We build press feeders and stacking equipment and sell them through dealers. Their customers keep asking for a four-axis palletizing robot that takes parts from a press and stacks them, in a fenced cell, two shifts a day. We expect to build 300 a year.

It has to carry 8 kg, gripper included, at 1,500 mm from its column axis. It should work from the level of its own foot up to 1,100 mm above it, and sweep at least 270° at 180°/s or more. The tool plate always faces the floor, turns at least half a turn either way and takes 12 N m about its own axis. Repeatability should be ±0.1 mm.

Grippers fit a plate to ISO 9409-1-80-6-M8. They need air at up to 0.6 MPa and at least two 24 V inputs and two outputs, all available on the arm. The control cabinet is bought separately. It feeds 220 V drives, and its cable ends in a size 16B heavy-duty plug.

The foot stands on our 400 mm square pedestal plate; connections may overhang at the rear. Total mass must stay under 170 kg. The halls are dry, 0 to 40 °C, and we need IP40.

Dealers install and repair the robot without us. They lift it with one crane hook and must be able to restore the zero of each axis without measuring equipment. It must still know its position after a two-week shutdown. An axis that creeps past its range during setting-up should stop without damage, even with its drive pushing.

We are a machining and assembly shop. Our boring heads stop at 100 mm diameter.

---

I start with the lengths, because they set every torque. The shoulder sits 145 mm ahead of the column axis and 425 mm up, the lower arm is 640 mm, the forearm 655 mm, and the tool axis lies 100 mm ahead of the wrist pivot. With the lower arm 70° forward and the forearm level, the reach is 145 + 640 sin 70° + 655 + 100 = 1,501 mm. With the lower arm upright and the forearm 30° up, the flange is at 425 + 640 + 655 sin 30° − 140 = 1,252 mm. With both links 70° down or forward, it reaches 112 mm below the foot.

**Keeping the plate level**

The plate must never tilt, so I can either drive a tilt axis at the wrist or hold the wrist with links. Another drive the size of the tool axis weighs about 3.3 kg at the arm's tip, which costs the shoulder 3.3 × 9.81 × 1.256 = 41 N m. It also needs a brake, more cable along the forearm and a controller that never errs. Two parallelograms do the job passively. Their rods and crank weigh about 8 kg, but much of that hangs near the elbow or on the turret.

A post on the turret holds the rear rod 224 mm behind and 86 mm above the shoulder. An open bell crank at the elbow passes the attitude on to the upper rod, 118 mm ahead and 104 mm above, and so to the wrist. The linkage is weakest with the forearm 30° up, where the upper rod has a lever of only 31 mm. The payload's couple of 8 × 9.81 × 0.1 = 7.8 N m then puts about 250 N in the rod. The wrist's own weight at most doubles this, and the pivots bear 9.5 kN.

The four rod pivots are alike: a flanged pin, two sealed 6203 bearings with paired spacers, a bearing nut and a cap. The crank and the wrist, which carry more, run on 32005 taper roller bearings.

**What the shoulder has to hold**

Because the wrist only translates, the payload loads the shoulder at 0.601 + 0.655 = 1.256 m: 99 N m. The wrist, at about 8 kg, adds as much again. With the forearm, the lower arm and the links I estimate 427 N m at full reach, still to be confirmed by weighing. A 7.5 N m motor through 81 to 1 gives 608 N m before losses and about 490 N m after them, which is also the reducer's rating.

That leaves little room for heavy links. Iron is about 2.7 times as dense as aluminium, so lower arm, forearm and wrist are hollow A356 castings. Base and turret don't swing up and down, and they are iron.

The elbow motor could sit at the shoulder and work through a third rod. On the forearm, motor and reducer weigh about 9.8 kg and cost the shoulder 9.8 × 9.81 × 0.601 = 58 N m. The shoulder can carry that, and I save a rod, its pivots and a second drive in the shoulder housing. At the elbow, payload and wrist need 16 × 9.81 × 0.655 = 103 N m. The forearm adds under 50 N m if its 16 kg is centred within 0.3 m. The axis is rated at 230 N m.

The tool axis has a 200 W motor and a strain wave unit of 80 to 1 rated at 34 N m, against the 12 N m asked. All four motors have spring brakes.

**Turning the column with the cables inside**

A cable loop outside the column, at 150 mm radius, would have to pay out 0.84 m over a 320° sweep, right where the stops are. I take the cables up the axis instead. That needs a hollow reducer, with the motor beside it. A 31-tooth pinion drives the reducer's 78-tooth centre gear, and 78/31 × 32.54 gives 81.9 to 1, or 219.8°/s at 3,000 rpm.

At full reach payload, wrist and forearm have about 8 × 1.5² + 8 × 1.45² + 16 × 0.95² = 49 kg m². With the rest I take 60, so the peak torque of 930 N m gives about 15 rad/s². The mesh has 0.115 mm of backlash at a radius of 58.5 mm. Through 32.54 to 1 and out to 1,501 mm that is 0.09 mm from this mesh alone, about half of the ±0.1 mm band.

The harness twists loosely over 580 mm, from the base's deck to a clip above the turret: 160° / 0.58 m = 276° a metre. The thickest cable bears 279, so there is no spare. Two acetal liners protect the cables in the fixed tube. Their 0.08 mm press fit on 44 mm vanishes after roughly 18 K of cooling, near 0 °C, so each also has a bead that snaps into a groove.

From the turret a 40 mm hose slides through two holders on the lower arm and arches over the elbow to the forearm. A junction box there offers air and tool signals. The wrist's own harness plugs in inside the box, so a dealer can change it alone.

**Castings and three wide seats**

At 300 a year, sand castings give me hollow links and curved ribs without permanent moulds. Welded links would need fixtures and stress relief before machining. The three large reducer cases centre on seats of 172, 160 and 132 mm with 0.02 mm play. All three are beyond the boring head, so they are milled and then jig-ground; the buyer must say whether the shop can do that. Pins, caps and spacers are turned, and brackets and covers are laser-cut sheet.

**Running into the stops**

The column and shoulder have polyurethane pads just beyond both ends of their range. The elbow has one for folding and one for rising; its limits of 70° below level and 165° between the links are kept by the controller alone. The tool axis has no stop. At the forward shoulder stop, drive and gravity push together: (1,030 + 427) / 0.133 = 11 kN. The lower arm is therefore solid behind its stop lug, from skin to skin and down to the hub.

The rising forearm stops against the upper rod. The rod passes part of the pad's force back to the forearm's tip, so the effective lever is 155 mm and the force is 610 / 0.155 = 3.9 kN. This bends the rod with 3,940 × 0.189 × 0.466 / 0.655 = 530 N m. A solid 26 × 28 mm section would see 156 MPa; with the sunk panels I estimate 173 MPa. Cast aluminium yields at about 165, so this rod is ductile iron, which yields at 320. The rear rod stays aluminium. The upper rod's pivots see about 7.3 kN at this stop. A pair of 6003 bearings is rated near 6.5 kN static, and full drive torque might mark the balls. A pair of 6203 has 2 × 4.75 = 9.5 kN, and all four pivots have them, so that they stay alike.

**Building and servicing it**

The centre gear gets its bearing on the bench, before it meets the reducer, so no pressing force passes through balls or teeth. The turret then lies sole up for gear, reducer and base. Shoulder drive, lower arm, forearm with its finished wrist, crank, post and rods follow. The wiring comes next, and the base's floor goes on last.

Each axis has reamed 6 mm holes for a gauge pin; the tool axis uses a two-pin gauge. An M10 eyebolt seat lies nearly over the mass centre. Behind a hatch in the base, a lithium cell keeps the encoders' turn counts.

**Against the brief**

- Payload and reach: met, 8 kg at 1,501 mm, with the shoulder at 87 % of its rating by my estimate.
- Working height: met, from 112 mm below the foot to 1,252 mm above it.
- Sweep and speed: met, 320° at 219.8°/s.
- Tool plate: met. It stays level, turns 360° either way, is rated at 34 N m and has the ISO pattern.
- Two shifts: to be tested. On fast moves the shoulder motor runs at 3,000 rpm against a rated 2,000, and the elbow and tool motors at 5,500 against 3,000, so their heating depends on the cycle. Mean torques and the life of reducers, bearings and twisting cables must be calculated from it too.
- Repeatability: to be tested. Each arc minute of play in the column's reducer is 0.44 mm at full reach, so its maker's figure is needed first.
- Air and signals: met, with a 10 bar coupling, three inputs and three outputs.
- Cabinet: met in voltage and size, with 220 V motors and a 16B socket at the rear. Whether the cabinet's plug has the same modules and pins is a question for the buyer.
- Pedestal: met. The foot is 348 mm square, and only the connector box, with its connections and the stop rib on top, overhangs at the rear.
- Mass: met, with 150 kg specified against 170 kg, which the scales must confirm.
- 0 to 40 °C: to be tested, above all the liners and the twisting cables when cold.
- IP40: missed at three places. The cable tube is open round its harness, the conduit's end at the wrist is open round its wires, and the tool terminal has open wire entries, so a 1 mm wire can enter. The tube needs a soft closure that still lets the cables twist, the conduit's end needs a plug round its wires, and the terminal needs a cover. It has to be worked out how the closure holds on without taking any of the twisting length, how tightly the plug may sit on wires that move with the wrist, and how a gripper's cable leaves the cover.
- One hook: not shown yet. The DIN 580 M10 eyebolt that the dealer screws in for the lift is rated for 230 kg, but with the lower arm upright the forearm is in the rope's way. A lifting pose that clears it has to be found. How level the robot hangs is to be tested.
- Repair by dealers: shown only for the wrist's harness. How to change motors, reducers and the main harness, with the arm propped while a brake is off, is still to be laid down.
- Zero setting: met, provided that the 6 mm pin and the two-pin gauge are supplied; neither is part of the robot.
- Two-week shutdown: met. A 2 Ah cell at 0.4 mA lasts 5,000 h.
- Creeping past the range: missed for the tool axis, which has no stop, so a gripper's hose could wind up, at the elbow's two limits that have no pad, and at the column's stops, which let the harness twist too far. The tool axis needs a stop with a loose dog, as a fixed one would end its travel short of half a turn either way; this costs a little of the 360°. Where the dog can run, and what carries the drive's 74 N m into the wrist, has to be worked out. The elbow needs a pad at each of the two limits, and what its 610 N m and the arm's weight then do to links and pivots has to be worked out. At 162°, where the column's pads are met, the harness already twists 279.3° a metre, and more as they give, so these stops must move inward or the twisting length must grow. At the forearm's upper stop the upper rod stays below yield, and its pivots see about 7.3 kN against a rated 9.5 kN. To be tested at all the stops that have pads.

The pads are small. They take drive torque and a slow overrun, not a crash at full speed, which would bend the upper rod.

The model that follows has none of the changes named above yet, and its release waits for them and for the open sums and tests.

design.py (build123d, millimetres) builds the pieces and their assembly, and ends with product, the parts list, where each made piece names the folder of its shop programs. Its other words: bodies: what moves as one, the first standing still; joins: how the copies of a body hold; joints: a tree, each at 0 in the pose drawn; loops: pins that close a linkage; couples: gears, screws, belts and cables; order: each copy with the way it comes from, and how far; show: about six seconds of the product at work; stands: false if it is held, hung or bolted down; mounted: what a wall, door or bench holds; carries: the load of its use; yearly: how many are made in a year; spec: the ratings, loads, sizes and flows of such a product; drives: what moves each axis; tools: tool points with their payload; unit: two parts of one bought reducer or screw; harnesses: wires and cables with their ends, holds and runs, cut to length. Part 1 of 5:

FILE: design.py
"""Four-axis palletizing robot, 8 kg, 1500 mm reach, with two levelling parallelograms.

Links that swing about level axes are drawn lying on their side: x forward, y up, z outward, to the linkage's side.
An outline is a list of circles (x, y, r), anticlockwise, joined by tangents; a negative r is a hollow.
A casting is its blank, less its cored room, less the flats, bores and holes that are machined.
"""
import functools
from math import acos, asin, atan2, cos, degrees, hypot, pi, radians, sin, tan
from typing import NamedTuple

from build123d import *


class Flat(NamedTuple):
    """A machined face: its middle, the way it looks, its diameter or its two sides, and the height cleared."""
    at: tuple
    way: str
    size: object
    clear: float = 5
    corner: float = 11


class Bore(NamedTuple):
    """A stepped bore: its mouth, the way it opens, and steps (diameter, depth from the mouth, FIT or FREE)."""
    at: tuple
    way: str
    steps: list


class Holes(NamedTuple):
    """Like holes: their mouths, the way they open, diameter and depth; sink is a counterbore (d, depth) or a countersink (d, 0)."""
    points: list
    way: str
    d: float
    depth: float
    kind: str = "through"  # or "blind", "tap", "tap through", "ream", "ream through"
    sink: tuple = None
    pitch: float = None  # of a fine blind thread


FIT, FREE = True, False
WAYS = {"+X": (1, 0, 0), "-X": (-1, 0, 0), "+Y": (0, 1, 0), "-Y": (0, -1, 0), "+Z": (0, 0, 1), "-Z": (0, 0, -1)}


def facing(at, way):
    return Plane(origin=at, x_dir=(0, 1, 0) if "X" in way else (1, 0, 0), z_dir=WAYS[way])


def polar(r, angle):
    return r * cos(radians(angle)), r * sin(radians(angle))


def oblong(x0, x1, y0, y1, r):
    return [(x0 + r, y0 + r, r), (x1 - r, y0 + r, r), (x1 - r, y1 - r, r), (x0 + r, y1 - r, r)]


def around(x, y, wide, high, r):
    return oblong(x - wide / 2, x + wide / 2, y - high / 2, y + high / 2, r)


def swung(circles, angle, about=(0, 0)):
    """An outline turned about its origin, which then lies at about."""
    c, s = polar(1, angle)
    return [(about[0] + c * x - s * y, about[1] + s * x + c * y, r) for x, y, r in circles]


def spots(at, way, points):
    return [tuple(facing(at, way).from_local_coords(p)) for p in points]


def ring(at, way, circle, count, start=0):
    """Mouths and way of holes on a bolt circle."""
    return spots(at, way, [polar(circle / 2, start + 360 * k / count) for k in range(count)]), way


def grid(at, way, wide, high=0):
    """Mouths and way of two holes, or of four at a rectangle's corners."""
    return spots(at, way, sorted({(i * wide / 2, j * high / 2) for i in (-1, 1) for j in (-1, 1)})), way


# ---- Shop sizes
DRAFT, POCKET_DRAFT = 1.2, 2
STOCK = 3  # on machined faces of castings
LEAD_IN = 0.8
PLAY, WIDE_PLAY = 0.04, 0.12  # off the diameter of spigots, up to 100 and over
PILOT_PLAY = 0.02  # of those that centre a motor or a reducer's case (h6 in H7)
SEAT_GRIP, JOURNAL_GRIP, SLIP = 0.02, 0.015, 0.01  # rolling bearings: the tight ring has an N7 seat or an m5 journal; the other slides on g5
PITCH = {3: 0.5, 4: 0.7, 5: 0.8, 6: 1, 8: 1.25, 10: 1.5}
TAP_DRILL = {3: 2.5, 4: 3.3, 5: 4.2, 6: 5, 8: 6.8, 10: 8.5}
CAP_HEAD = {3: (5.5, 2.5), 4: (7, 3), 5: (8.5, 4), 6: (10, 5), 8: (13, 6), 10: (16, 8)}  # ISO 4762: head, key
FACE_RING_SEAT = {8: (13.5, 1.5), 10: (15.5, 1.5)}  # for a 2 mm O-ring round an M8 screw or an M10 port
SHIM = 0.5  # DIN 988, chosen at assembly to set the wrist's taper bearings
BEARING_NUT = {15: (1, 25, 21, 5, 4), 25: (1.5, 38, 32, 7, 5)}  # DIN 981 KM2 and KM5: pitch, outside, face, height, slot
SEAL_GRIP = 0.2  # DIN 3760: the rubber rim of a lip seal is this much over its size
SEAL_NOSE = {35: (32, 4), 50: (46.4, 6)}  # DIN 3760: the lead-in of a shaft under a lip seal, diameter and length
WASHER = {4: (4.3, 9, 0.8), 6: (6.4, 12, 1.6), 8: (8.4, 16, 1.6)}  # ISO 7089

# ---- Axes
SHOULDER_X, SHOULDER_Z = 145, 425
ARM, FOREARM = 640, 655
J4_AHEAD, FLANGE_DROP = 100, 140
REAR_EYE, FRONT_EYE = (-224, 86), (118, 104)  # the short sides of the two parallelograms
ELBOW_Z, WRIST_X = SHOULDER_Z + ARM, SHOULDER_X + FOREARM


# ---- Servo motors, each with brake and encoder
class Motor(NamedTuple):
    frame: float
    pilot: float
    circle: float
    screw: int
    shaft: float
    reach: float  # of the shaft
    flange: float
    body: float
    brake: float
    length: float
    key: tuple  # DIN 6885 A: width, length, middle from the flange


J1_MOTOR = Motor(100, 95, 115, 8, 19, 55, 12, 125, 150, 180, (6, 25, 38))
J2_MOTOR = Motor(110, 95, 130, 8, 19, 45, 12, 124, 142, 166, (6, 25, 28))
J3_MOTOR = Motor(100, 95, 115, 8, 19, 45, 12, 105, 122, 148, (6, 25, 28))
J4_MOTOR = Motor(60, 50, 70, 5, 14, 30, 7, 86, 100, 116, (5, 16, 19))
POWER_PLUG, ENCODER_PLUG, PLUG_HIGH = (24, 22), (18, 16), 11
SOCKET_RISE = 0.22  # of the frame: the power socket's pedestal


# ---- Cycloidal reducers; z from the case's seat toward the output
class Reducer(NamedTuple):
    flange: float
    thick: float
    body: float
    carrier: float
    face: float
    circle: float
    count: int
    screw: int
    seat: float  # outward from the robot's middle plane


J2_GEAR = Reducer(190, 24, 160, 140, 55, 175, 16, 8, 44)
J3_GEAR = Reducer(160, 20, 132, 118, 40, 146, 12, 6, 22)
REDUCER_BACK, RING_PINS = 20, 40
J1_UNIT_RATIO, J2_RATIO, J3_RATIO, J4_RATIO = 32.54, 81, 121, 80
INPUT_HUB, INPUT_SCREW_SEAT = 35, 83
SEAL_WASHER = (6.2, 9.9, 1)  # DIN 7603 A: under the screw's head, it shuts the input gear's bore against the grease
J1_RING, J1_RING_LOW, J1_RING_TOP = 212, 170, 220
J1_SPIGOT, J1_CARRIER, J1_CARRIER_Z, J1_TOP = 172, 150, 160, 230
J1_CASE_CIRCLE, J1_CARRIER_CIRCLE, J1_SCREW_SINK = 192, 120, 13
MODULE, PINION_TEETH, WHEEL_TEETH = 1.5, 31, 78
BACKLASH, PINION_BACKLASH = 0.025, 0.09  # off the bought gears and off the pinion; the J1 mesh keeps 0.04 when quench, fits and centres take 0.1 radially
PINION_FROM, PINION_TEETH_FROM, PINION_TO = 6, 40, 56  # from the motor's flange
WHEEL_Z, WHEEL_WIDE = 245, 14
CENTRE_SUN, CENTRE_SUN_Z = 67.9, J1_TOP - 21.9  # the centre gear's sun, whose end is chamfered to slide into mesh
J1_MOTOR_BEARING, J1_MOTOR_Z = 110, 300  # degrees round J1
J1_MOTOR_AT = (*polar(MODULE * (PINION_TEETH + WHEEL_TEETH) / 2, J1_MOTOR_BEARING), J1_MOTOR_Z)
CENTRE_BEARING_Z, CENTRE_FLOAT, TUBE_SEAL_Z = 263, 0.5, 274  # a floating bearing: tight on the centre gear, sliding in the turret with room above it
TUBE_D, TUBE_BORE, TUBE_FLANGE, TUBE_FLANGE_THICK, TUBE_CIRCLE, TUBE_LONG = 50, 44, 78, 5, 66, 150
LINER_BORE, LINER_COLLAR, LINER_LONG = 39, 3, 77  # one from each end of the cable tube
LINER_BEAD, TUBE_GROOVE, TUBE_GROOVE_LONG = TUBE_BORE + 0.6, TUBE_BORE + 0.8, 12  # the beads of both liners snap into one groove in the tube's middle
J4_FLANGE, J4_BODY, J4_PILOT, J4_CIRCLE, J4_HIGH, J4_OUTPUT, J4_OUTPUT_CIRCLE = 118, 96, 60, 107, 45, 70, 36  # pilot and output

# ---- Base
BASE_HALF, ANCHORS = 175, 292
BASE_OUTLINE = [circle for a in range(0, 360, 90) for circle in ((*polar(866, a), -700), (*polar(187, a + 45), 42))]
PLATE_LOW, PLATE_TOP, FOOT_TOP, FOOT_FROM, BASE_PARTING = 8, 23, 26, 112, 12
BELL = [(160, 22), (145, 32), (132, 50), (121, 72), (112, 97), (107, 124), (106, 146)]  # radius, height
BELL_TOP, BELL_WALL, NECK_D, NECK_TOP, DECK_Z = 151, 10, 184, 169, 140
BOX_BACK, BOX_HALF, BOX_TOP, BOX_MOUTH, BOX_MIDDLE = -232, 76, 133, (124, 100), 70
STOP_RIB, ZERO_RIB = (-222, -110, 16, 201), (-208, -150, 10, 215)  # from, to, half width, top
RIB_PLINTH, RIB_FILLET, RIB_FLARE = 159, 12, 50  # under the turret's lug the rib flares into the neck
J1_ZERO_X, J2_ZERO_R, ZERO_PIN = -160, 134, 6  # a gauge pin through reamed holes sets the zero of each axis
RATING_AT, RATING_SIZE, RATING_HOLES = (-180, -72.5, 74), (74, 58), (64, 48)
COVER_SIZE, COVER_HOLES, COVER_THICK = (148, 114), (134, 84), 4
HATCH_AT, HATCH_SIZE, HATCH_HOLES, EARTH_Z = (-176, 72.5, 80), (96, 80), (72, 70), 60  # the hatch carries the battery board, and the base's earth screw faces it
FLOOR_Z, FLOOR_D, FLOOR_HOLES = 10, 302, (203, 203)
DRAIN_X, DRAIN_Y, DRAIN_Z, DRAIN_OUT = -10, 53, 149.5, 107  # the J1 grease leaves through the deck, by a boss on the far side
BASE_CUTS = {
    "soles": [Flat((*polar(202, a), 0), "-Z", (84, 84)) for a in range(45, 360, 90)],
    "deck": Flat((0, 0, DECK_Z), "-Z", 146),
    "foot tops": [Flat(p, "+Z", (74, 74), 5, 6) for p in grid((0, 0, FOOT_TOP), "+Z", ANCHORS, ANCHORS)[0]],
    "neck": Flat((0, 0, NECK_TOP), "+Z", NECK_D + 6),
    "carrier seat": Bore((0, 0, NECK_TOP), "+Z", [(J1_CARRIER, NECK_TOP - J1_CARRIER_Z, FIT), (TUBE_D, NECK_TOP - DECK_Z + 1, FIT)]),
    "anchor holes": Holes(*grid((0, 0, 0), "-Z", ANCHORS, ANCHORS), 18, FOOT_TOP + STOCK),  # for M16 anchor bolts
    "dowel holes": Holes([(x, x, 0) for x in (-124, 124)], "-Z", 12, FOOT_TOP + STOCK, "ream through"),
    "carrier screws": Holes(*ring((0, 0, DECK_Z), "-Z", J1_CARRIER_CIRCLE, 9), 11, J1_CARRIER_Z - DECK_Z),
    "tube screws": Holes(*ring((0, 0, DECK_Z), "-Z", TUBE_CIRCLE, 4, 45), 5, 11, "tap"),
    "drain well": Holes([(DRAIN_X, DRAIN_Y, J1_CARRIER_Z)], "+Z", 8, J1_CARRIER_Z - DRAIN_Z + 1, "blind"),
    "drain face": Flat((DRAIN_X, DRAIN_OUT, DRAIN_Z), "+Y", 18, 4),
    "drain way": Holes([(DRAIN_X, DRAIN_OUT, DRAIN_Z)], "+Y", 7, DRAIN_OUT - DRAIN_Y + 1, "blind"),
    "drain": Holes([(DRAIN_X, DRAIN_OUT, DRAIN_Z)], "+Y", 10, 10, "tap", pitch=1),
    "zero pin hole": Holes([(J1_ZERO_X, 0, ZERO_RIB[3])], "+Z", ZERO_PIN, 10, "ream"),
    "drain ring seat": Flat((DRAIN_X, DRAIN_Y, J1_CARRIER_Z - FACE_RING_SEAT[10][1]), "+Z", *FACE_RING_SEAT[10]),
    "floor seat": Flat((0, 0, FLOOR_Z), "-Z", FLOOR_D + 4),
    "floor screws": Holes(*grid((0, 0, FLOOR_Z), "-Z", *FLOOR_HOLES), 4, 10, "tap"),
    "rear face": Flat((BOX_BACK, 0, BOX_MIDDLE), "-X", (170, 144), 7),
    "cover screws": Holes(*grid((BOX_BACK, 0, BOX_MIDDLE), "-X", *COVER_HOLES), 5, 11, "tap"),
    "plate seat": Flat(RATING_AT, "-Y", (80, 64), 4, 6),
    "plate screws": Holes(*grid(RATING_AT, "-Y", *RATING_HOLES), 3, 6.5, "tap"),
    "earth screw": Holes([(HATCH_AT[0], RATING_AT[1], EARTH_Z)], "-Y", 4, 11, "tap through"),
    "hatch seat": Flat(HATCH_AT, "+Y", (HATCH_SIZE[0] + 4, HATCH_SIZE[1] + 4), 4, 6),
    "hatch window": Flat((HATCH_AT[0], HATCH_AT[1] - 14, HATCH_AT[2]), "+Y", (86, 60), 14, 6),
    "hatch screws": Holes(*grid(HATCH_AT, "+Y", *HATCH_HOLES), 4, 18, "tap through"),
}

# ---- Turret
TURRET_TOP, DRUM_D, DRUM_LIP, TURRET_FLANGE_TOP, HOUSING_R = 290, 186, (194, 277), 250, 111
UPRIGHT = [(128, 228, 6), (164, 252, -30), (SHOULDER_X, SHOULDER_Z, HOUSING_R), (19, 306, -16), (10, 280, 8), (10, 230, 8)]
UPRIGHT_ROOM = [(98, 266, 8), (120, 276, 6), (146, 301, 4), (SHOULDER_X, SHOULDER_Z, -108), (56, 348, 6), (58, 300, 8)]
FRONT_WINDOW = (98, 190, 250, 279, 19)  # x from, to, z from, to, half width
J1_STOP, J2_FRONT_STOP, J2_REAR_STOP, J3_FOLD_STOP = 162, 72, 25, 32  # degrees at which the pads are met, beyond the ranges; the lugs' draft adds up to 1
PAD, J1_PAD, LONG_PAD, PAD_FLOOR = (28, 30, 12), (28, 30, 16), (44, 26, 10), 3  # the floor lies under the screw's head
ARM_LUG_HALF, ARM_LUG_FROM, ARM_LUG_TO, REAR_PAD_R = 15, 125, 169, 139
J1_LUG, J1_LUG_HALF = (108, 136, 171, 240), 12
J2_LUG, J2_LUG_SPAN, J2_LUG_TOP = [(240, 384, 4), (288, 412, 4), (288, 429, 4), (240, 429, 4)], (12, 42), 430
REAR_LUG_X, REAR_LUG_TOP = -ARM_LUG_HALF - PAD[2], 553  # the rear lug takes J2's second pad and carries the cable stand
REAR_LUG = [(46, 425, 4), *swung([(REAR_LUG_X - 4, r, 4) for r in (100, REAR_PAD_R + 17)], J2_REAR_STOP, (SHOULDER_X, SHOULDER_Z)), (35, REAR_LUG_TOP - 1, 4), (35, 520, 4)]
POST_SEAT, POST_SEAT_SIZE, POST_HOLES, POST_KEY = (-24, -105, 261), (68, 54), (46, 32), (8, 7, 50)
PEDESTAL = (-84, 28, 132, 226)  # x from, to, y to, underside
HOSE_START = (-39, -72, 343)
LIFTING_AT = (124, 10, 566)  # nearly over the mass centre, for a DIN 580 M10 eyebolt (230 kg), fitted for transport only; its seat is faced level with the zero mark, and its ring turns clear of the arm's lug
J1_PAD_AT, J2_PAD_AT = (122, 187), (278, -27, J2_LUG_TOP)
J2_MOTOR_AT = (SHOULDER_X, J2_GEAR.seat, SHOULDER_Z)
MOTOR_SEAT = [(95, 7, FIT), (52, 15, FIT), (40, 27, FIT)]  # pilot, shaft seal, way for the input gear
TURRET_CUTS = {
    "sole": Flat((0, 0, J1_RING_TOP), "-Z", J1_RING + 2.5, 7),
    "gear chamber": Bore((0, 0, J1_RING_TOP), "-Z", [(J1_SPIGOT, 10.5, FIT), (130, CENTRE_BEARING_Z - J1_RING_TOP, FREE), (78 + PILOT_PLAY, 53 + CENTRE_FLOAT, FIT), (68, 62, FIT), (54, 87, FREE)]),
    "J1 case screws": Holes(*ring((0, 0, J1_RING_TOP), "-Z", J1_CASE_CIRCLE, 8, 22.5 - J1_MOTOR_BEARING), 10, 15.5, "tap"),
    "deck": Flat((-40, -45, TURRET_TOP), "+Z", (120, 138), 18, 6),
    "J1 motor face": Flat((J1_MOTOR_AT[0] - 6, J1_MOTOR_AT[1], J1_MOTOR_Z), "+Z", (113, 126), 8, 6),
    "J1 motor seat": Bore(J1_MOTOR_AT, "+Z", [(J1_MOTOR.pilot, 7, FIT), (56, 66, FREE)]),
    "J1 motor screws": Holes(*ring(J1_MOTOR_AT, "+Z", J1_MOTOR.circle, 4, 45), 8, 15, "tap"),
    "bracket screws": Holes(*grid((HOSE_START[0] - 8, -48, TURRET_TOP), "+Z", 26), 5, 11, "tap"),
    "J1 filler": Holes([(-54, -8, TURRET_TOP)], "+Z", 10, TURRET_TOP - CENTRE_BEARING_Z, "tap through"),
    "eyebolt seat": Flat((LIFTING_AT[0] + 12, LIFTING_AT[1] - 3, LIFTING_AT[2]), "+Z", (68, 46), 5, 6),
    "eyebolt thread": Holes([LIFTING_AT], "+Z", 10, 19, "tap"),
    "J2 pad seat": Flat((J2_PAD_AT[0] + 3, -21, J2_LUG_TOP), "+Z", (36, 56), 5, 6),
    "J2 pad screw": Holes([J2_PAD_AT], "+Z", 5, 11, "tap"),
    "J2 case face": Flat((SHOULDER_X, -J2_GEAR.seat, SHOULDER_Z), "-Y", 2 * HOUSING_R + 12),
    "J2 case seat": Bore((SHOULDER_X, -J2_GEAR.seat, SHOULDER_Z), "-Y", [(J2_GEAR.body, 28, FIT)]),
    "J2 case screws": Holes(*ring((SHOULDER_X, -J2_GEAR.seat, SHOULDER_Z), "-Y", J2_GEAR.circle, J2_GEAR.count), 8, 18, "tap"),
    "post seat": Flat(POST_SEAT, "-Y", (84, 60), 5, 6),
    "post keyway": Flat((POST_SEAT[0], POST_SEAT[1] + 4, POST_SEAT[2]), "-Y", (POST_KEY[2], POST_KEY[0]), 4, 4),
    "post screws": Holes(*grid(POST_SEAT, "-Y", *POST_HOLES), 6, 14, "tap"),
    "J1 pad seats": [Flat((J1_PAD_AT[0], s * J1_LUG_HALF, J1_PAD_AT[1] - 2), way, (46, 38), 5, 6) for s, way in ((-1, "-Y"), (1, "+Y"))],
    "J1 pad screws": Holes([(J1_PAD_AT[0], J1_LUG_HALF, J1_PAD_AT[1])], "+Y", 5, 2 * J1_LUG_HALF, "tap through"),
    "J2 motor face": Flat(J2_MOTOR_AT, "+Y", 2 * HOUSING_R + 4),
    "J2 motor seat": Bore(J2_MOTOR_AT, "+Y", MOTOR_SEAT),
    "J2 motor screws": Holes(*ring(J2_MOTOR_AT, "+Y", J2_MOTOR.circle, 4, 45), 8, 15, "tap"),
    "J2 filler": Holes([(SHOULDER_X, J2_GEAR.seat, SHOULDER_Z + 68)], "+Y", 10, 24, "tap through"),
    "clip screw": Holes([(SHOULDER_X - 71, J2_GEAR.seat, SHOULDER_Z)], "+Y", 4, 10, "tap"),
    "earth screw": Holes([(SHOULDER_X - 50, J2_GEAR.seat, SHOULDER_Z + 82)], "+Y", 4, 10, "tap"),
    "J1 zero seat": Flat((J1_ZERO_X, 0, J1_RING_TOP + 1.5), "-Z", 12, 2),
    "J1 zero pin hole": Holes([(J1_ZERO_X, 0, J1_RING_TOP + 1.5)], "-Z", ZERO_PIN, 9, "ream through"),
    "J2 zero pin hole": Holes([(SHOULDER_X, -9, SHOULDER_Z + J2_ZERO_R)], "-Y", ZERO_PIN, 19, "ream through"),
}

# ---- Lower arm
ARM_OUTLINE = [(0, 0, 114), (590, 330, -560), (0, ARM, 92), (-293, 590, -200), (325, 320, 450), (-516, 100, -400)]
ARM_FACE = [(0, 0, 104), (462, 330, -460), (0, ARM, 81), (-283, 570, -205), (346, 320, 452), (-501, 120, -400)]
ARM_OUT, ARM_LEAN, ARM_BEVEL = 131, 0.9, 14  # the outer face leans in toward the elbow
ARM_PARTING, ARM_BACK, ARM_BACK_BEVEL, ARM_WALL = 92, 70, 7, 7
HUB_BACK, HUB_FLOOR, HUB_RECESS, HUB_SKIRT, HUB_STEP = 46, 113, 190, 208, (172, 2)
HEAD_BACK, HEAD_FLOOR, HEAD_RECESS = 56, 78, 152
CLUSTERS = [polar(r, 90 + 120 * k + a) for k in range(3) for r, a in ((58, -17.5), (58, 0), (58, 17.5), (41, 0))]
J3_OUTPUT_CIRCLE = 100
J3_MARK, ZERO_PIN_X, MARK_NOTCH = (94, 74), 99, 11  # the zero mark: x, and its outer face; a pin through it and the forearm sets the zero
BRACKET_SEATS, BRACKET_HOLES = [(-51, 180, 139), (-41, 470, 139)], 40
ARM_WINDOWS = [(-51, 198), (-41, 452)]  # core holes in the back
CORE_HOLE, CORE_COVER, CORE_COVER_HOLES = (66, 22), (100, 34), 86
LUG_FLANK = [((y * cos(radians(J2_FRONT_STOP)) - (J2_LUG_TOP + PAD[2] - SHOULDER_Z) - 3) / sin(radians(J2_FRONT_STOP)), y, 3) for y in (ARM_LUG_FROM + 3, ARM_LUG_FROM + 22)]  # lies flat on the front pad
ARM_LUG = [*LUG_FLANK, (LUG_FLANK[1][0], ARM_LUG_TO - 3, 3), (3 - ARM_LUG_HALF, ARM_LUG_TO - 3, 3), (3 - ARM_LUG_HALF, ARM_LUG_FROM + 3, 3)]
LUG_BACKING = oblong(-22, 34, 90, ARM_LUG_TO + 7, 12)  # solid behind the J2 stop lug: it ties both skins to the hub
FOLD_FACE, FOLD_R, FOLD_Z, HORN_FROM = -12, 108, 39, 24  # a horn under the forearm's root meets a pad behind the lower arm's head
FOLD_HORN = [(FOLD_FACE + 4, -80, 4), (FOLD_FACE + 4, -FOLD_R - 12, 4), (FOLD_FACE + 14, -FOLD_R - 12, 4), (FOLD_FACE + 22, -80, 4)]
FOLD_LUG = swung(oblong(FOLD_FACE - PAD[2] - 24, FOLD_FACE - PAD[2], -FOLD_R - 16, 16 - FOLD_R, 4), -J3_FOLD_STOP, (0, ARM))
ARM_CUTS = {
    "hub recess": Bore((0, 0, ARM_OUT + 3), "+Z", [(HUB_RECESS, ARM_OUT + 3 - HUB_FLOOR - HUB_STEP[1], FREE), (HUB_STEP[0], ARM_OUT + 3 - HUB_FLOOR, FREE)]),
    "head recess": Bore((0, ARM, ARM_OUT - 6), "+Z", [(HEAD_RECESS, ARM_OUT - 16 - HEAD_FLOOR, FREE), (132, ARM_OUT - 6 - HEAD_FLOOR, FIT)]),
    "bracket seats": [Flat(p, "+Z", (80, 44), 5, 6) for p in BRACKET_SEATS],
    "J2 output screws": Holes([(*p, J2_GEAR.seat + J2_GEAR.face) for p in CLUSTERS], "-Z", 9, 18, sink=FACE_RING_SEAT[8]),
    "grease port": Holes([(0, 0, HUB_FLOOR)], "+Z", 10, 18, "tap through"),
    "J3 output screws": Holes(*ring((0, ARM, J3_GEAR.seat + J3_GEAR.face), "-Z", J3_OUTPUT_CIRCLE, 6, 30), 9, 20, sink=FACE_RING_SEAT[8]),
    "bracket screws": Holes([q for p in BRACKET_SEATS for q in grid(p, "+Z", BRACKET_HOLES)[0]], "+Z", 6, 12, "tap"),
    "clamping holes": Holes([q for p in BRACKET_SEATS for q in grid(p, "+Z", 0, 13)[0]], "+Z", 5.5, 24),  # for the screws that hold it on the mill's table
    "skirt": Flat((0, 0, HUB_BACK), "-Z", 232),
    "J2 carrier seat": Bore((0, 0, J2_GEAR.seat + J2_GEAR.face - 9), "-Z", [(J2_GEAR.body + 8, 3, FREE), (J2_GEAR.carrier, 9, FIT)]),
    "head face": Flat((0, ARM, HEAD_BACK), "-Z", 186),
    "mark face": Flat((J3_MARK[0], ARM, HEAD_BACK), "-Z", (36, 40), 5, 8),
    "mark notch": Flat((ZERO_PIN_X + 12, ARM, J3_MARK[1] + 0.5), "-Z", (16, MARK_NOTCH), 19, 4),
    "J3 carrier seat": Bore((0, ARM, HEAD_BACK), "-Z", [(J3_GEAR.carrier, 6, FIT)]),
    "zero pin hole": Holes([(ZERO_PIN_X, ARM, HEAD_BACK)], "-Z", ZERO_PIN, J3_MARK[1] - HEAD_BACK, "ream through"),
    "J2 zero pin hole": Holes([(0, J2_ZERO_R, J2_LUG_SPAN[0] + 1)], "-Z", ZERO_PIN, 10, "ream"),
    "cover seats": [Flat((*p, ARM_BACK - 3), "-Z", (52, 118), 5, 8) for p in ARM_WINDOWS],
    "cover screws": Holes([q for p in ARM_WINDOWS for q in grid((*p, ARM_BACK - 3), "-Z", 0, CORE_COVER_HOLES)[0]], "-Z", 4, 11, "tap through"),
}

# ---- Forearm. Rows: x, top, upper crease, lower crease, bottom, half width, half width of the top and of the bottom
FOREARM_ROWS = [(0, 82, 70, -72, -88, 53, 42, 34), (80, 71, 58, -58, -75, 53, 40, 24), (160, 64, 52, -41, -59, 51, 37, 18), (260, 59, 47, -22, -44, 48, 33, 15),
                (360, 55, 39, -11, -35, 45, 29, 14), (460, 49, 30, -6, -31, 44, 26, 14), (560, 42, 22, -5, -31, 43, 24, 14), (FOREARM, 33, 14, -6, -33, 42, 22, 14)]
FOREARM_WALL, ROOT_D, ROOT_HALF, TIP_D, TIP_HALF, TIP_BORE = 5, 180, 55, 70, 45, 25.5
BLOCK_SEAT, BLOCK_SIZE, BLOCK_HOLES, BLOCK_OUT, BLOCK_FOOT, BLOCK_SHELF = (344, 1, 52), (44, 40), 22, 64, 12, 14  # its pad meets the upper rod 2 degrees past the range of J3
BOX_POSTS, BOX_POST_Z, BOX_FLOOR = (130, 205), 12, 84
CLIP_POSTS, HOSE_LUG = [(344, 68), (530, 56)], (-50, 68, -ROOT_HALF)
FOREARM_WINDOWS = [(170, 8, -55), (356, 13, -49)]
FOREARM_CUTS = {
    "root face": Flat((0, 0, ROOT_HALF), "+Z", 222),
    "J3 case seat": Bore((0, 0, ROOT_HALF), "+Z", [(J3_GEAR.flange + 3, ROOT_HALF - J3_GEAR.seat, FREE), (J3_GEAR.body, 56, FIT)]),
    "J3 case screws": Holes(*ring((0, 0, J3_GEAR.seat), "+Z", J3_GEAR.circle, J3_GEAR.count), 6, 17, "tap"),
    "mark notch": Flat((ZERO_PIN_X + 3, 0, ROOT_HALF - 1.5), "+Z", (24, MARK_NOTCH), 2, 4),
    "zero pin hole": Holes([(ZERO_PIN_X, 0, ROOT_HALF - 1.5)], "+Z", ZERO_PIN, 7, "ream"),
    "tip faces": [Flat((FOREARM, 0, s * TIP_HALF), way, TIP_D + 14) for s, way in ((1, "+Z"), (-1, "-Z"))],
    "wrist bore": Bore((FOREARM, 0, TIP_HALF), "+Z", [(TIP_BORE, 2 * TIP_HALF + 4, FIT)]),
    "block seat": Flat(BLOCK_SEAT, "+Z", (64, 60)),
    "block screws": Holes(*grid((BLOCK_SEAT[0], BLOCK_SEAT[1] + 9, BLOCK_SEAT[2]), "+Z", BLOCK_HOLES), 6, 15, "tap through"),
    "motor face": Flat((-10, 12, -ROOT_HALF), "-Z", ROOT_D + 16),
    "motor seat": Bore((0, 0, -ROOT_HALF), "-Z", MOTOR_SEAT),
    "motor screws": Holes(*ring((0, 0, -ROOT_HALF), "-Z", J3_MOTOR.circle, 4, 45), 8, 15, "tap"),
    "grease ports": Holes([(-58, 0, -ROOT_HALF), (0, -58, -ROOT_HALF)], "-Z", 10, 26, "tap through"),
    "bracket screws": Holes(*grid(HOSE_LUG, "-Z", 30), 6, 14, "tap"),
    "cover seats": [Flat(p, "-Z", (120, 54)) for p in FOREARM_WINDOWS],
    "cover screws": Holes([q for p in FOREARM_WINDOWS for q in grid(p, "-Z", CORE_COVER_HOLES)[0]], "-Z", 4, 13, "tap through"),
    "box seats": [Flat((x, BOX_FLOOR, BOX_POST_Z), "+Y", (48, 44), 6) for x in BOX_POSTS],
    "box screws": Holes([(x, BOX_FLOOR, BOX_POST_Z) for x in BOX_POSTS], "+Y", 6, 15, "tap"),
    "clip seats": [Flat((*p, -6), "+Y", (36, 48), 6) for p in CLIP_POSTS],
    "clip screws": Holes([(*p, -12) for p in CLIP_POSTS], "+Y", 4, 10, "tap"),
    "set screw seat": Flat((FOREARM, TIP_D / 2 - 3, 0), "+Y", 14, 5),
    "set screw": Holes([(FOREARM, TIP_D / 2 - 3, 0)], "+Y", 8, 22, "tap through"),
}

# ---- Rod pivots, all alike
EYE_D, EYE_LONG, EYE_OUT, EYE_GAP, ROD_EYE_D, ROD_EYE_LONG = 54, 40, 160, 6, 62, 34
PIN_FLANGE, PIN_FLANGE_THICK, PIN_D, PIN_CIRCLE, PIN_THREAD = 50, 5, 22, 42, 15
PIVOT_BEARING, PIVOT_SPACER, ROD_SHOULDER = (17, 40, 12), 2, 3  # 6203-2RS with C3 clearance, for J3's peak torque against the rod pad; inner and outer spacer are ground as a pair
CAP_D, CAP_THICK, CAP_CIRCLE, ROD_THROAT = 60, 5, 49, 30
PIN_SHOULDER = EYE_LONG + EYE_GAP + ROD_SHOULDER
PIN_NUT = PIN_SHOULDER + 2 * PIVOT_BEARING[2] + PIVOT_SPACER
PIN_END = EYE_LONG + EYE_GAP + ROD_EYE_LONG
TAPER_BEARING = (25, 47, 15)  # 32005
INSIDE_CAGE, OUTSIDE_CAGE = 30, 44  # 32005: the abutment sizes da max and Db min, which clear the small and the large end of its cage
PIN_JOURNAL, TAPER_JOURNAL, TAPER_SEAT = PIVOT_BEARING[0] - SLIP, TAPER_BEARING[0] + JOURNAL_GRIP, TAPER_BEARING[1] - SEAT_GRIP
STUB_JOURNAL, WRIST_SEAT = TAPER_BEARING[0] - SLIP, TAPER_BEARING[1] + PILOT_PLAY  # the ring that is adjusted slides: the crank's cones, and the wrist's cups in G6


def pin_seat(name, at, way):
    """The cuts of an eye in which a pivot pin is fast."""
    back = tuple(Vector(at) - Vector(WAYS[way]) * EYE_LONG)
    return {f"{name} faces": [Flat(at, way, EYE_D + 8, 6), Flat(back, "-Z" if way == "+Z" else "+Z", EYE_D + 8)],
            f"{name} bore": Bore(at, way, [(PIN_D, EYE_LONG + 4, FIT)]),
            f"{name} screws": Holes(*ring(at, way, PIN_CIRCLE, 4), 4, 13, "tap")}


def bearing_eye(name, middle, way):
    """The cuts of a rod's eye; its cap lies on the side named."""
    mouth, back = (tuple(Vector(middle) + Vector(WAYS[way]) * s * ROD_EYE_LONG / 2) for s in (1, -1))
    return {f"{name} faces": [Flat(mouth, way, ROD_EYE_D + 5), Flat(back, "-Z" if way == "+Z" else "+Z", ROD_EYE_D + 5)],
            f"{name} bore": Bore(mouth, way, [(PIVOT_BEARING[1] - SEAT_GRIP, ROD_EYE_LONG - ROD_SHOULDER, FIT), (ROD_THROAT, ROD_EYE_LONG + 4, FIT)]),
            f"{name} screws": Holes(*ring(mouth, way, CAP_CIRCLE, 4), 4, 13, "tap")}


# ---- Rods, crank and post
ROD_HIGH, ROD_THICK, ROD_FLARE, ROD_RIM, ROD_DROP, ROD_BLEND, PANEL_DEEP = 28, 18, 250, 4, 7, 5, 3
UPPER_ROD_THICK = 26  # J3's peak torque against the rod pad bends it with 173 MPa; its iron yields at 320
ROD_OUT, ROD_SKEW = EYE_OUT - PIN_END + ROD_EYE_LONG / 2, 20  # the upper rod's front eye lies further out
REAR_ROD_CUTS = {**bearing_eye("lower eye", (0, 0, 0), "-Z"), **bearing_eye("upper eye", (ARM, 0, 0), "-Z")}
UPPER_ROD_CUTS = {**bearing_eye("rear eye", (0, 0, 0), "-Z"), **bearing_eye("front eye", (FOREARM, 0, ROD_SKEW), "+Z")}
CRANK_OUTLINE = [(0, 0, 47), (*FRONT_EYE, 25), (-25, -454, 600), (*REAR_EYE, 25), (-197, -47, -100), (-72, -14, -24)]
CRANK_WINDOW = [(46, 93, 20), (-25, -454, 570), (-146, 93, 10), (-54, 50, 10), (0, 0, -53), (37, 62, 16)]
CRANK_PANELS = [[(67, 125, 8), (-25, -454, 594), (-176, 113, 8), (-25, -454, -577)], [(-62, 24, 7), (-186, 70, 7)]]
CRANK_SPAN, CRANK_HUB, CRANK_HUB_SPAN = (127, 156), 75, (115, 166)
CRANK_CAP_D, CRANK_CAP_HIGH, CRANK_CAP_CIRCLE, CRANK_CAP_SINK = 68, 18, 59, 4.5
CRANK_BEARING_Z, CRANK_SHOULDER = 127, 9  # the bearings stand back to back, their load centres 32 apart; the spacer is ground to suit and sets the preload
CRANK_CUPS = (CRANK_BEARING_Z + TAPER_BEARING[2], CRANK_BEARING_Z + TAPER_BEARING[2] + CRANK_SHOULDER)
CRANK_CUTS = {
    "hub faces": [Flat((0, 0, CRANK_HUB_SPAN[1]), "+Z", CRANK_HUB + 6), Flat((0, 0, CRANK_HUB_SPAN[0]), "-Z", CRANK_HUB + 6)],
    "hub bore": [Bore((0, 0, CRANK_HUB_SPAN[0]), "-Z", [(TAPER_SEAT, CRANK_CUPS[0] - CRANK_HUB_SPAN[0], FIT), (40, CRANK_CUPS[1] - CRANK_HUB_SPAN[0] + 1, FREE)]),
                 Bore((0, 0, CRANK_HUB_SPAN[1]), "+Z", [(TAPER_SEAT, CRANK_HUB_SPAN[1] - CRANK_CUPS[1], FIT)])],
    "cap screws": Holes(*ring((0, 0, CRANK_HUB_SPAN[1]), "+Z", CRANK_CAP_CIRCLE, 6, 30), 3, 9, "tap"),
    **pin_seat("rear eye", (*REAR_EYE, EYE_OUT), "+Z"), **pin_seat("front eye", (*FRONT_EYE, EYE_OUT), "+Z"),
}
PLATE_D, PLATE_THICK, STUB_PILOT, STUB_FLANGE, STUB_FLANGE_THICK, STUB_CIRCLE, STUB_D, STUB_THREAD = 132, 14, 40, 84, 8, 70, 35, 25
POST_EYE = (SHOULDER_X + REAR_EYE[0], SHOULDER_Z + REAR_EYE[1])
POST_OUTLINE = [(-56, 280, 41), (-44, 246, 7), (-44, 277, 7), (-54, 294, -8), (138, 450, -200), (*POST_EYE, 24), (-297, 450, -200)]
POST_PANEL = [(-79, 284, 10), (-79, 470, 10)]
POST_SPAN, POST_FACE, POST_PARTING = (118, 138), 140, 128
POST_CUTS = {
    "foot faces": [Flat((POST_SEAT[0], POST_SEAT[2], z), way, (84, 70)) for z, way in ((POST_FACE, "+Z"), (-POST_SEAT[1], "-Z"))],
    "keyway": Flat((POST_SEAT[0], POST_SEAT[2], 3.3 - POST_SEAT[1]), "-Z", (82, POST_KEY[0]), 3.3, 4),
    "foot screws": Holes(*grid((POST_SEAT[0], POST_SEAT[2], POST_FACE), "+Z", *POST_HOLES), 6.6, 38, sink=(11, 6.5)),
    **pin_seat("eye", (*POST_EYE, EYE_OUT), "+Z"),
}

# ---- Wrist
WRIST_OUTLINE = [(0, 0, 40), (40, -62, 8), (164, -62, 8), (132, -22, 40), (*FRONT_EYE, 27), (-40, 189, -150)]
WRIST_WINDOW = [(54, -21, 7), (115, -17, 9), (110, 38, 14), (57, 12, 7)]
FAR_CHEEK = [(0, 0, 45), (20, -74, 8), (80, -74, 8), (84, -44, 5), (72, -12, -24)]
WRIST_HALF, WRIST_CORNER, CHEEK_IN, PLATFORM_TOP, WRIST_BOSS, WRIST_BOSS_OUT = 74, 40, 52, -35, 74, 90
J4_SEAT, J4_MOTOR_AT = (J4_AHEAD, -75, 0), (J4_AHEAD, -58, 0)
WRIST_EYE_IN = ROD_OUT + ROD_SKEW + ROD_EYE_LONG / 2 - PIN_END
WRIST_CAP_D, WRIST_CAP_CIRCLE, WRIST_BEARING_Z, SLEEVE_D = 74, 58, 84, 35
WRIST_BRACKET_AT, WRIST_EARTH_AT = (138, PLATFORM_TOP - 2, -53), (54, PLATFORM_TOP - 2, -8)
WRIST_BRACKET_HOLES, WRIST_FITTING_AT = [(-5, -10), (5, -10)], (13, 6, 17)  # on the bracket that takes the conduit's end: x backward, y inward, z up
WRIST_CUTS = {
    "boss faces": [Flat((0, 0, s * WRIST_BOSS_OUT), way, WRIST_BOSS + 6) for s, way in ((1, "+Z"), (-1, "-Z"))],
    "bearing seats": [Bore((0, 0, s * WRIST_BOSS_OUT), way, [(WRIST_SEAT, WRIST_BOSS_OUT - CHEEK_IN + 2, FIT)]) for s, way in ((1, "+Z"), (-1, "-Z"))],
    "cap screws": [Holes(*ring((0, 0, s * WRIST_BOSS_OUT), way, WRIST_CAP_CIRCLE, 6, 30), 5, 13, "tap") for s, way in ((1, "+Z"), (-1, "-Z"))],
    **pin_seat("eye", (*FRONT_EYE, WRIST_EYE_IN), "-Z"),
    "J4 face": Flat(J4_SEAT, "-Y", J4_FLANGE + 8, 6),
    "J4 seat": Bore(J4_SEAT, "-Y", [(J4_PILOT, 6, FIT), (J4_MOTOR.pilot, 20, FIT)]),
    "J4 case screws": Holes(*ring(J4_SEAT, "-Y", J4_CIRCLE, 12), 5, 12, "tap"),
    "motor pocket": Flat(J4_MOTOR_AT, "+Y", (66, 66), 26, 6),
    "motor lead-in": Bore(J4_MOTOR_AT, "+Y", [(J4_MOTOR.pilot, 2, FIT)]),
    "zero pin hole": Holes([(J4_AHEAD, -52, -WRIST_HALF)], "-Z", ZERO_PIN, 8, "ream"),  # a two-pin gauge joins it to the tool flange's
    "earth seat": Flat(WRIST_EARTH_AT, "+Y", (18, 36), 5, 6),
    "earth screw": Holes([WRIST_EARTH_AT], "+Y", 4, 10, "tap"),
    "motor screws": Holes(*ring(J4_MOTOR_AT, "+Y", J4_MOTOR.circle, 4, 45), 5, 11, "tap"),
    "bracket seat": Flat((WRIST_BRACKET_AT[0] + 9, WRIST_BRACKET_AT[1], WRIST_BRACKET_AT[2] - 5), "+Y", (68, 48), 5, 6),
    "bracket screws": Holes(spots(WRIST_BRACKET_AT, "+Y", [(-x, -y) for x, y in WRIST_BRACKET_HOLES]), "+Y", 4, 10, "tap"),
}
FLANGE_THICK, FLANGE_D, FLANGE_RECESS, RECESS_DEEP, TOOL_CIRCLE = 20, 100, 50, 6.5, 80  # ISO 9409-1-80-6-M8
FLANGE_DOWEL_R, FLANGE_DOWEL = 28, (6, 14)  # it clocks the flange on the reducer

# ---- Hose, brackets and boxes
HOSE_D, FITTING_THREAD, FITTING_BORE, FITTING_D, FITTING_LONG = 40, 40, 34, 52, 42
BEND_OUT, BEND_R, BEND_CUFF, BEND_SWIVEL = 114, 45, 20, 22  # the elbow fitting on the turret
HOLDER_AT, HOLDER_HIGH, HOLDER_HOLES, BRACKET_RISE, BRACKET_THICK = 71, 56, 22, 57, 4
HOSE_END_UP, HOSE_END_OUT = 72, 37  # from the forearm's lug
JUNCTION_AT, JUNCTION_SIZE, JUNCTION_WALL, JUNCTION_HOLES = (166, -30), (150, 120, 92), 4, (128, 98)
LID_SCREW_SINK = 47
PANEL_AT, PANEL_SIZE, PANEL_HOLES = (72, -14, 38), (54, 62), (42, 52)
SOCKET_Z, SOCKET_SIZE, SOCKET_CUT, SOCKET_HOLES = 76, (113, 44, 29), (86, 35), (103, 32)  # heavy-duty connector, size 16B (EN 175301-801)
SOCKET_COLLAR, INSERT_HOLES, INSERT_SEAT = (93, 43), (77.5, 27), 18
AIR_INLET, TRAY_SCREW_Z, TRAY_HOLES, TRAY_CLIP = (52, 36), 112, 60, (99, 26)
BOARD_SIZE, BOARD_THICK, BOARD_HOLES, STANDOFF, EARTH_AT = (50, 76), 1.6, (42, 68), 8, (76, -34)
CELL_X, CELL_PEGS = -8, (6, 23.25)  # the holder of an AA cell
LOCK_WASHER, EARTH_LUG = 0.5, 0.8  # thick, under the earth screw
GROMMET_AT, GROMMET_NOTCH, GROMMET_BORE = (-73, 22, 13), 26, 16  # in a notch of the rim, so that the box lifts off its wiring
FLOOR_CLIP, FLOOR_FITTING, FLOOR_EARTHS = (-52, 2), (46, 34), [(-22, -44), (30, -44)]
SMALL_HOSE_D, SMALL_THREAD, SMALL_FITTING_LONG, SMALL_GRIP = 12, 16, 18, 10
JUNCTION_CUTS = {
    "rim": Flat((0, 0, 0), "-Z", (JUNCTION_SIZE[0] + 12, JUNCTION_SIZE[1] + 12)),
    "lid screws": Holes(*grid((0, 0, JUNCTION_SIZE[2]), "+Z", *JUNCTION_HOLES), 4.5, JUNCTION_SIZE[2], sink=(8, LID_SCREW_SINK)),
    "panel seat": Flat(PANEL_AT, "+X", (PANEL_SIZE[0] + 3, PANEL_SIZE[1] + 3), 4, 6),
    "panel window": Flat((PANEL_AT[0] - 10, *PANEL_AT[1:]), "+X", (44, 40), 10, 6),
    "panel screws": Holes(*grid(PANEL_AT, "+X", *PANEL_HOLES), 3, 7.5, "tap through"),
    "grommet seat": Flat((*GROMMET_AT[:2], GROMMET_AT[2] - 2), "-X", (GROMMET_NOTCH + 10, GROMMET_NOTCH + 14), 4, 6),
    "grommet notch": Flat((GROMMET_AT[0] + 5, GROMMET_AT[1], GROMMET_AT[2] - 5), "-X", (GROMMET_NOTCH, GROMMET_NOTCH + 10), 5, 6),
}
PANEL_AIR, PANEL_TERMINAL, TERMINAL_SIZE = (-10, 0), (11, 0), (14, 38)
CLIP_STAND_AT, STAND_HOLES, STAND_CLIP_Z = (42, -26, REAR_LUG_TOP), (-9, 7), 720  # the harness twists along the axis of J1, from the deck of the base up to this clip
TURRET_CUTS["stand seat"] = Flat((CLIP_STAND_AT[0] + 1, -21, REAR_LUG_TOP), "+Z", (38, 56), 5, 6)
TURRET_CUTS["stand screws"] = Holes(spots(CLIP_STAND_AT, "+Z", [(0, -y) for y in STAND_HOLES]), "+Z", 5, 11, "tap")

class Strip(NamedTuple):
    """A sheet piece: its middle line (x, z), width, thickness, corner radii at its two ends, and openings (leg, along, across, size).
    A size is a diameter, a thread such as "M4", or (along, across, corner). The inner bend radius is the thickness."""
    path: list
    wide: float
    thick: float
    corners: tuple
    openings: list


def plate(size, thick, corner, openings):
    return Strip([(-size[0] / 2, 0), (size[0] / 2, 0)], size[1], thick, (corner, corner), [(0, x + size[0] / 2, y, d) for x, y, d in openings])


def four(size, d, at=(0, 0)):
    return [(x, y, d) for x, y, _ in grid((*at, 0), "+Z", *size)[0]]


def pair(leg, along, apart, d):
    return [(leg, along, s * apart / 2, d) for s in (-1, 1)]


ARM_BRACKET = Strip([(-14, 0), (16, 0), (50, BRACKET_RISE), (91, BRACKET_RISE)], 62, BRACKET_THICK, (6, 6), pair(0, 14, BRACKET_HOLES, 6.6) + pair(2, HOLDER_AT - 50, HOLDER_HOLES, 5.5))
TURRET_BRACKET = Strip([(-10, 0), (22, 0), (22, 86)], 62, BRACKET_THICK, (4, 28),
                       [(0, 10, y, 5.5) for y in (-21, 5)] + [(1, HOSE_START[2] - TURRET_TOP - BRACKET_THICK / 2, 0, FITTING_THREAD + 0.5)])
FOREARM_BRACKET = Strip([(-11, 0), (HOSE_END_UP - BRACKET_THICK / 2, 0), (HOSE_END_UP - BRACKET_THICK / 2, 69)], 64, BRACKET_THICK, (6, 30),
                        pair(0, 11, 30, 6.6) + [(1, HOSE_END_OUT - BRACKET_THICK / 2, 0, FITTING_THREAD + 0.5)])
WRIST_BRACKET = Strip([(-11, 0), (WRIST_FITTING_AT[0] + 1, 0), (WRIST_FITTING_AT[0] + 1, 28)], 36, 2, (5, 5),
                      [(0, 11 + x, y, 4.5) for x, y in WRIST_BRACKET_HOLES] + [(1, WRIST_FITTING_AT[2] - 1, WRIST_FITTING_AT[1], SMALL_THREAD + 0.5)])
STAND_RISE = STAND_CLIP_Z - REAR_LUG_TOP - BRACKET_THICK / 2
CLIP_STAND = Strip([(-8, 0), (26, 0), (26, STAND_RISE + 10)], 32, BRACKET_THICK, (4, 4), [(0, 8, y, 5.5) for y in STAND_HOLES] + [(1, STAND_RISE, 0, "M5")])
TRAY = Strip([(-7, 0), (14, 0), (14, 108)], 84, BRACKET_THICK, (4, 4), pair(0, 7, TRAY_HOLES, "M4") + [(1, *EARTH_AT, "M4"), (1, *TRAY_CLIP, "M5")])
BATTERY_HATCH = plate(HATCH_SIZE, 2, 5, four(HATCH_HOLES, 4.5) + four(BOARD_HOLES[::-1], 4.2))
BASE_FLOOR = plate((FLOOR_D, FLOOR_D), 1.5, FLOOR_D / 2 - 1, four(FLOOR_HOLES, 4.5))
REAR_COVER = plate(COVER_SIZE, COVER_THICK, 8, four(COVER_HOLES, 5.5) + four(SOCKET_HOLES, "M4", (0, SOCKET_Z - BOX_MIDDLE)) + four((TRAY_HOLES, 0), 4.5, (0, TRAY_SCREW_Z - BOX_MIDDLE))
                   + [(0, SOCKET_Z - BOX_MIDDLE, (*SOCKET_CUT, 3)), (-AIR_INLET[0], AIR_INLET[1] - BOX_MIDDLE, 12.5)])
RATING_PLATE = plate(RATING_SIZE, 1, 3, four(RATING_HOLES, 3.4))
CORE_PLATE = plate(CORE_COVER, 1.5, 15, four((CORE_COVER_HOLES, 0), 4.5))
JUNCTION_FLOOR = plate(JUNCTION_SIZE[:2], 5, 8, four(JUNCTION_HOLES, "M4") + [(x - JUNCTION_AT[0], JUNCTION_AT[1] - BOX_POST_Z, 6.6) for x in BOX_POSTS]
                       + [(*at, "M4") for at in (FLOOR_CLIP, *FLOOR_EARTHS)] + [(*FLOOR_FITTING, SMALL_THREAD + 0.5)])
TOOL_PANEL = plate(PANEL_SIZE, 1.5, 5, four(PANEL_HOLES, 3.4) + [(*PANEL_AIR, 12.5), (*PANEL_TERMINAL, (TERMINAL_SIZE[0] + 0.2, TERMINAL_SIZE[1] + 0.2, 0.5))])


# ---- Features
def outline(circles, inset=0.0):
    """The face inside a run of circles and their common tangents."""
    circles = [(x, y, r - inset) for x, y, r in circles]
    runs = []
    for (x0, y0, r0), (x1, y1, r1) in zip(circles, circles[1:] + circles[:1]):
        a = atan2(y1 - y0, x1 - x0) - asin((r1 - r0) / hypot(x1 - x0, y1 - y0))
        runs.append((Vector(x0 + r0 * sin(a), y0 - r0 * cos(a)), Vector(x1 + r1 * sin(a), y1 - r1 * cos(a)), Vector(cos(a), sin(a))))
    edges = []
    for (start, end, way), (after, _, _) in zip(runs, runs[1:] + runs[:1]):
        edges += [Edge.make_line(start, end), Edge.make_tangent_arc(end, way, after)]
    return Face(Wire(edges))


def slab(circles, z0, z1, parting=None, edge=(0, 0), on=Plane.XY, draft=DRAFT):
    """An outline from z0 to z1, drafted away from its parting, with radii on its lower and upper edge."""
    levels = [z0, z1] if parting is None or not z0 < parting < z1 else [z0, parting, z1]
    with BuildPart() as body:
        loft([Pos(0, 0, z) * outline(circles, 0 if parting is None else abs(z - parting) * tan(radians(draft))) for z in levels], ruled=True)
        for end, radius in zip((0, -1), edge):
            if radius:
                fillet(body.faces().sort_by(Axis.Z)[end].edges(), radius)
    return on.location * body.part


def turned(profile, on=Plane.XY):
    """A profile of (diameter, z), revolved."""
    with BuildPart() as body:
        with BuildSketch(Plane.XZ):
            Polygon(*[(d / 2, z) for d, z in profile], align=None)
        revolve(axis=Axis.Z)
    return body.part if on == Plane.XY else on.location * body.part


def sleeve(bore, d, z0, z1, on=Plane.XY):
    return turned([(bore, z0), (d, z0), (d, z1), (bore, z1)], on)


def boss(d, z0, z1, parting, at=(0, 0), on=Plane.XY, draft=DRAFT):
    """A round boss, d at its parting and drafted away from it."""
    levels = [z0, parting, z1] if z0 < parting < z1 else [z0, z1]
    profile = [(0, z0), *[(d - 2 * abs(z - parting) * tan(radians(draft)), z) for z in levels], (0, z1)]
    return on.location * Pos(*at) * turned(profile)


def collar(d, z, radius):
    """The blend round the foot of a boss that stands on a face at z."""
    with BuildPart() as foot:
        add(sleeve(0, d + 2 * radius, z - 1, z + radius))
        with Locations((0, 0, z + radius - 0.1)):
            Torus(d / 2 + radius - 0.1, radius, mode=Mode.SUBTRACT)
    return foot.part


def recess(d, floor, mouth):
    """A round cast pocket that opens upward, with draft and a rounded floor."""
    with BuildPart() as pocket:
        add(boss(d, floor, mouth, mouth, draft=POCKET_DRAFT))
        fillet(pocket.faces().sort_by(Axis.Z)[0].edges(), 3)
    return pocket.part


def blend(shapes, radius, above=-1000):
    """Adds shapes to the part that is being built, with a fillet where they meet it above a height."""
    add(shapes)
    fillet([edge for edge in edges(Select.NEW) if edge.center().Z > above], radius)


def bore_profile(bore):
    profile, mouth = [(0, 0)], 0
    for d, depth, fit in bore.steps:
        profile += [(d + 2 * LEAD_IN, -mouth), (d, -mouth - LEAD_IN)] if fit else [(d, -mouth)]
        profile.append((d, -depth))
        mouth = depth
    return profile + [(0, -mouth)]


def drilled_depth(holes):
    """How deep the drill's full diameter goes under a blind thread or a blind reamed hole."""
    return holes.depth + (2 * PITCH[holes.d] if holes.kind == "tap" else 1 if holes.kind == "ream" else 0)


def hole_profile(holes):
    d, profile = holes.d, [(0, 0), (holes.d, 0)]
    if holes.sink:
        wide, deep = holes.sink
        profile = [(0, 0), (wide, 0), (wide, -deep), (d, -deep)] if deep else [(0, 0), (wide, 0), (d, (d - wide) / 2)]
    profile.append((d, -holes.depth))
    if "through" in holes.kind:
        return profile + [(0, -holes.depth)]
    if holes.kind == "blind":
        return profile + [(0, -holes.depth - 0.3 * d)]
    core, deep = d - holes.pitch if holes.pitch else TAP_DRILL[d] if holes.kind == "tap" else d - 0.2, drilled_depth(holes)
    return profile + [(core, -holes.depth), (core, -deep), (0, -deep - 0.3 * core)]


def flat_room(flat):
    with BuildPart() as room:
        with BuildSketch(facing(flat.at, flat.way)):
            if not isinstance(flat.size, tuple):
                Circle(flat.size / 2)
            elif 2 * flat.corner == flat.size[1]:
                SlotOverall(*flat.size)
            else:
                RectangleRounded(*flat.size, flat.corner)
        extrude(amount=flat.clear)
    return room.part


def listed(cuts):
    return [(name, cut) for name, group in cuts.items() for cut in (group if isinstance(group, list) else [group])]


def seats(holes, lift=0.0):
    """A place on each hole's axis, lift above its mouth."""
    return [facing(p, holes.way).offset(lift).location for p in holes.points]


def drill(*patterns):
    """Cuts hole patterns from the part that is being built."""
    tools = [(turned(hole_profile(holes)), seats(holes)) for holes in patterns]
    add([place * tool for tool, places in tools for place in places], mode=Mode.SUBTRACT)


def cast_seat(x, y, z, parting):
    """The place of a pad on the drafted flank of a lug, which looks toward +x."""
    return Pos(x - abs(z - parting) * tan(radians(DRAFT)), y, z) * Rot(0, DRAFT if z < parting else -DRAFT, 0) * facing((0, 0, 0), "+X").location


PAD_THREAD = Holes([(0, 0, 0)], "+Z", 5, 11, "tap")
REAR_PAD = Plane.XZ.location * Pos(SHOULDER_X, SHOULDER_Z) * Rot(0, 0, J2_REAR_STOP) * cast_seat(REAR_LUG_X, REAR_PAD_R, -J2_PAD_AT[1], 0)
FOLD_PAD = Pos(0, ARM) * Rot(0, 0, -J3_FOLD_STOP) * cast_seat(FOLD_FACE - PAD[2], -FOLD_R, FOLD_Z, ARM_PARTING)


def machine(cuts):
    """Cuts flats, then bores, then holes from the part that is being built."""
    features = [cut for _, cut in listed(cuts)]
    for flat in (f for f in features if isinstance(f, Flat)):
        add(flat_room(flat), mode=Mode.SUBTRACT)
    for bore in (f for f in features if isinstance(f, Bore)):
        add(turned(bore_profile(bore), facing(bore.at, bore.way)), mode=Mode.SUBTRACT)
    drill(*(f for f in features if isinstance(f, Holes)))
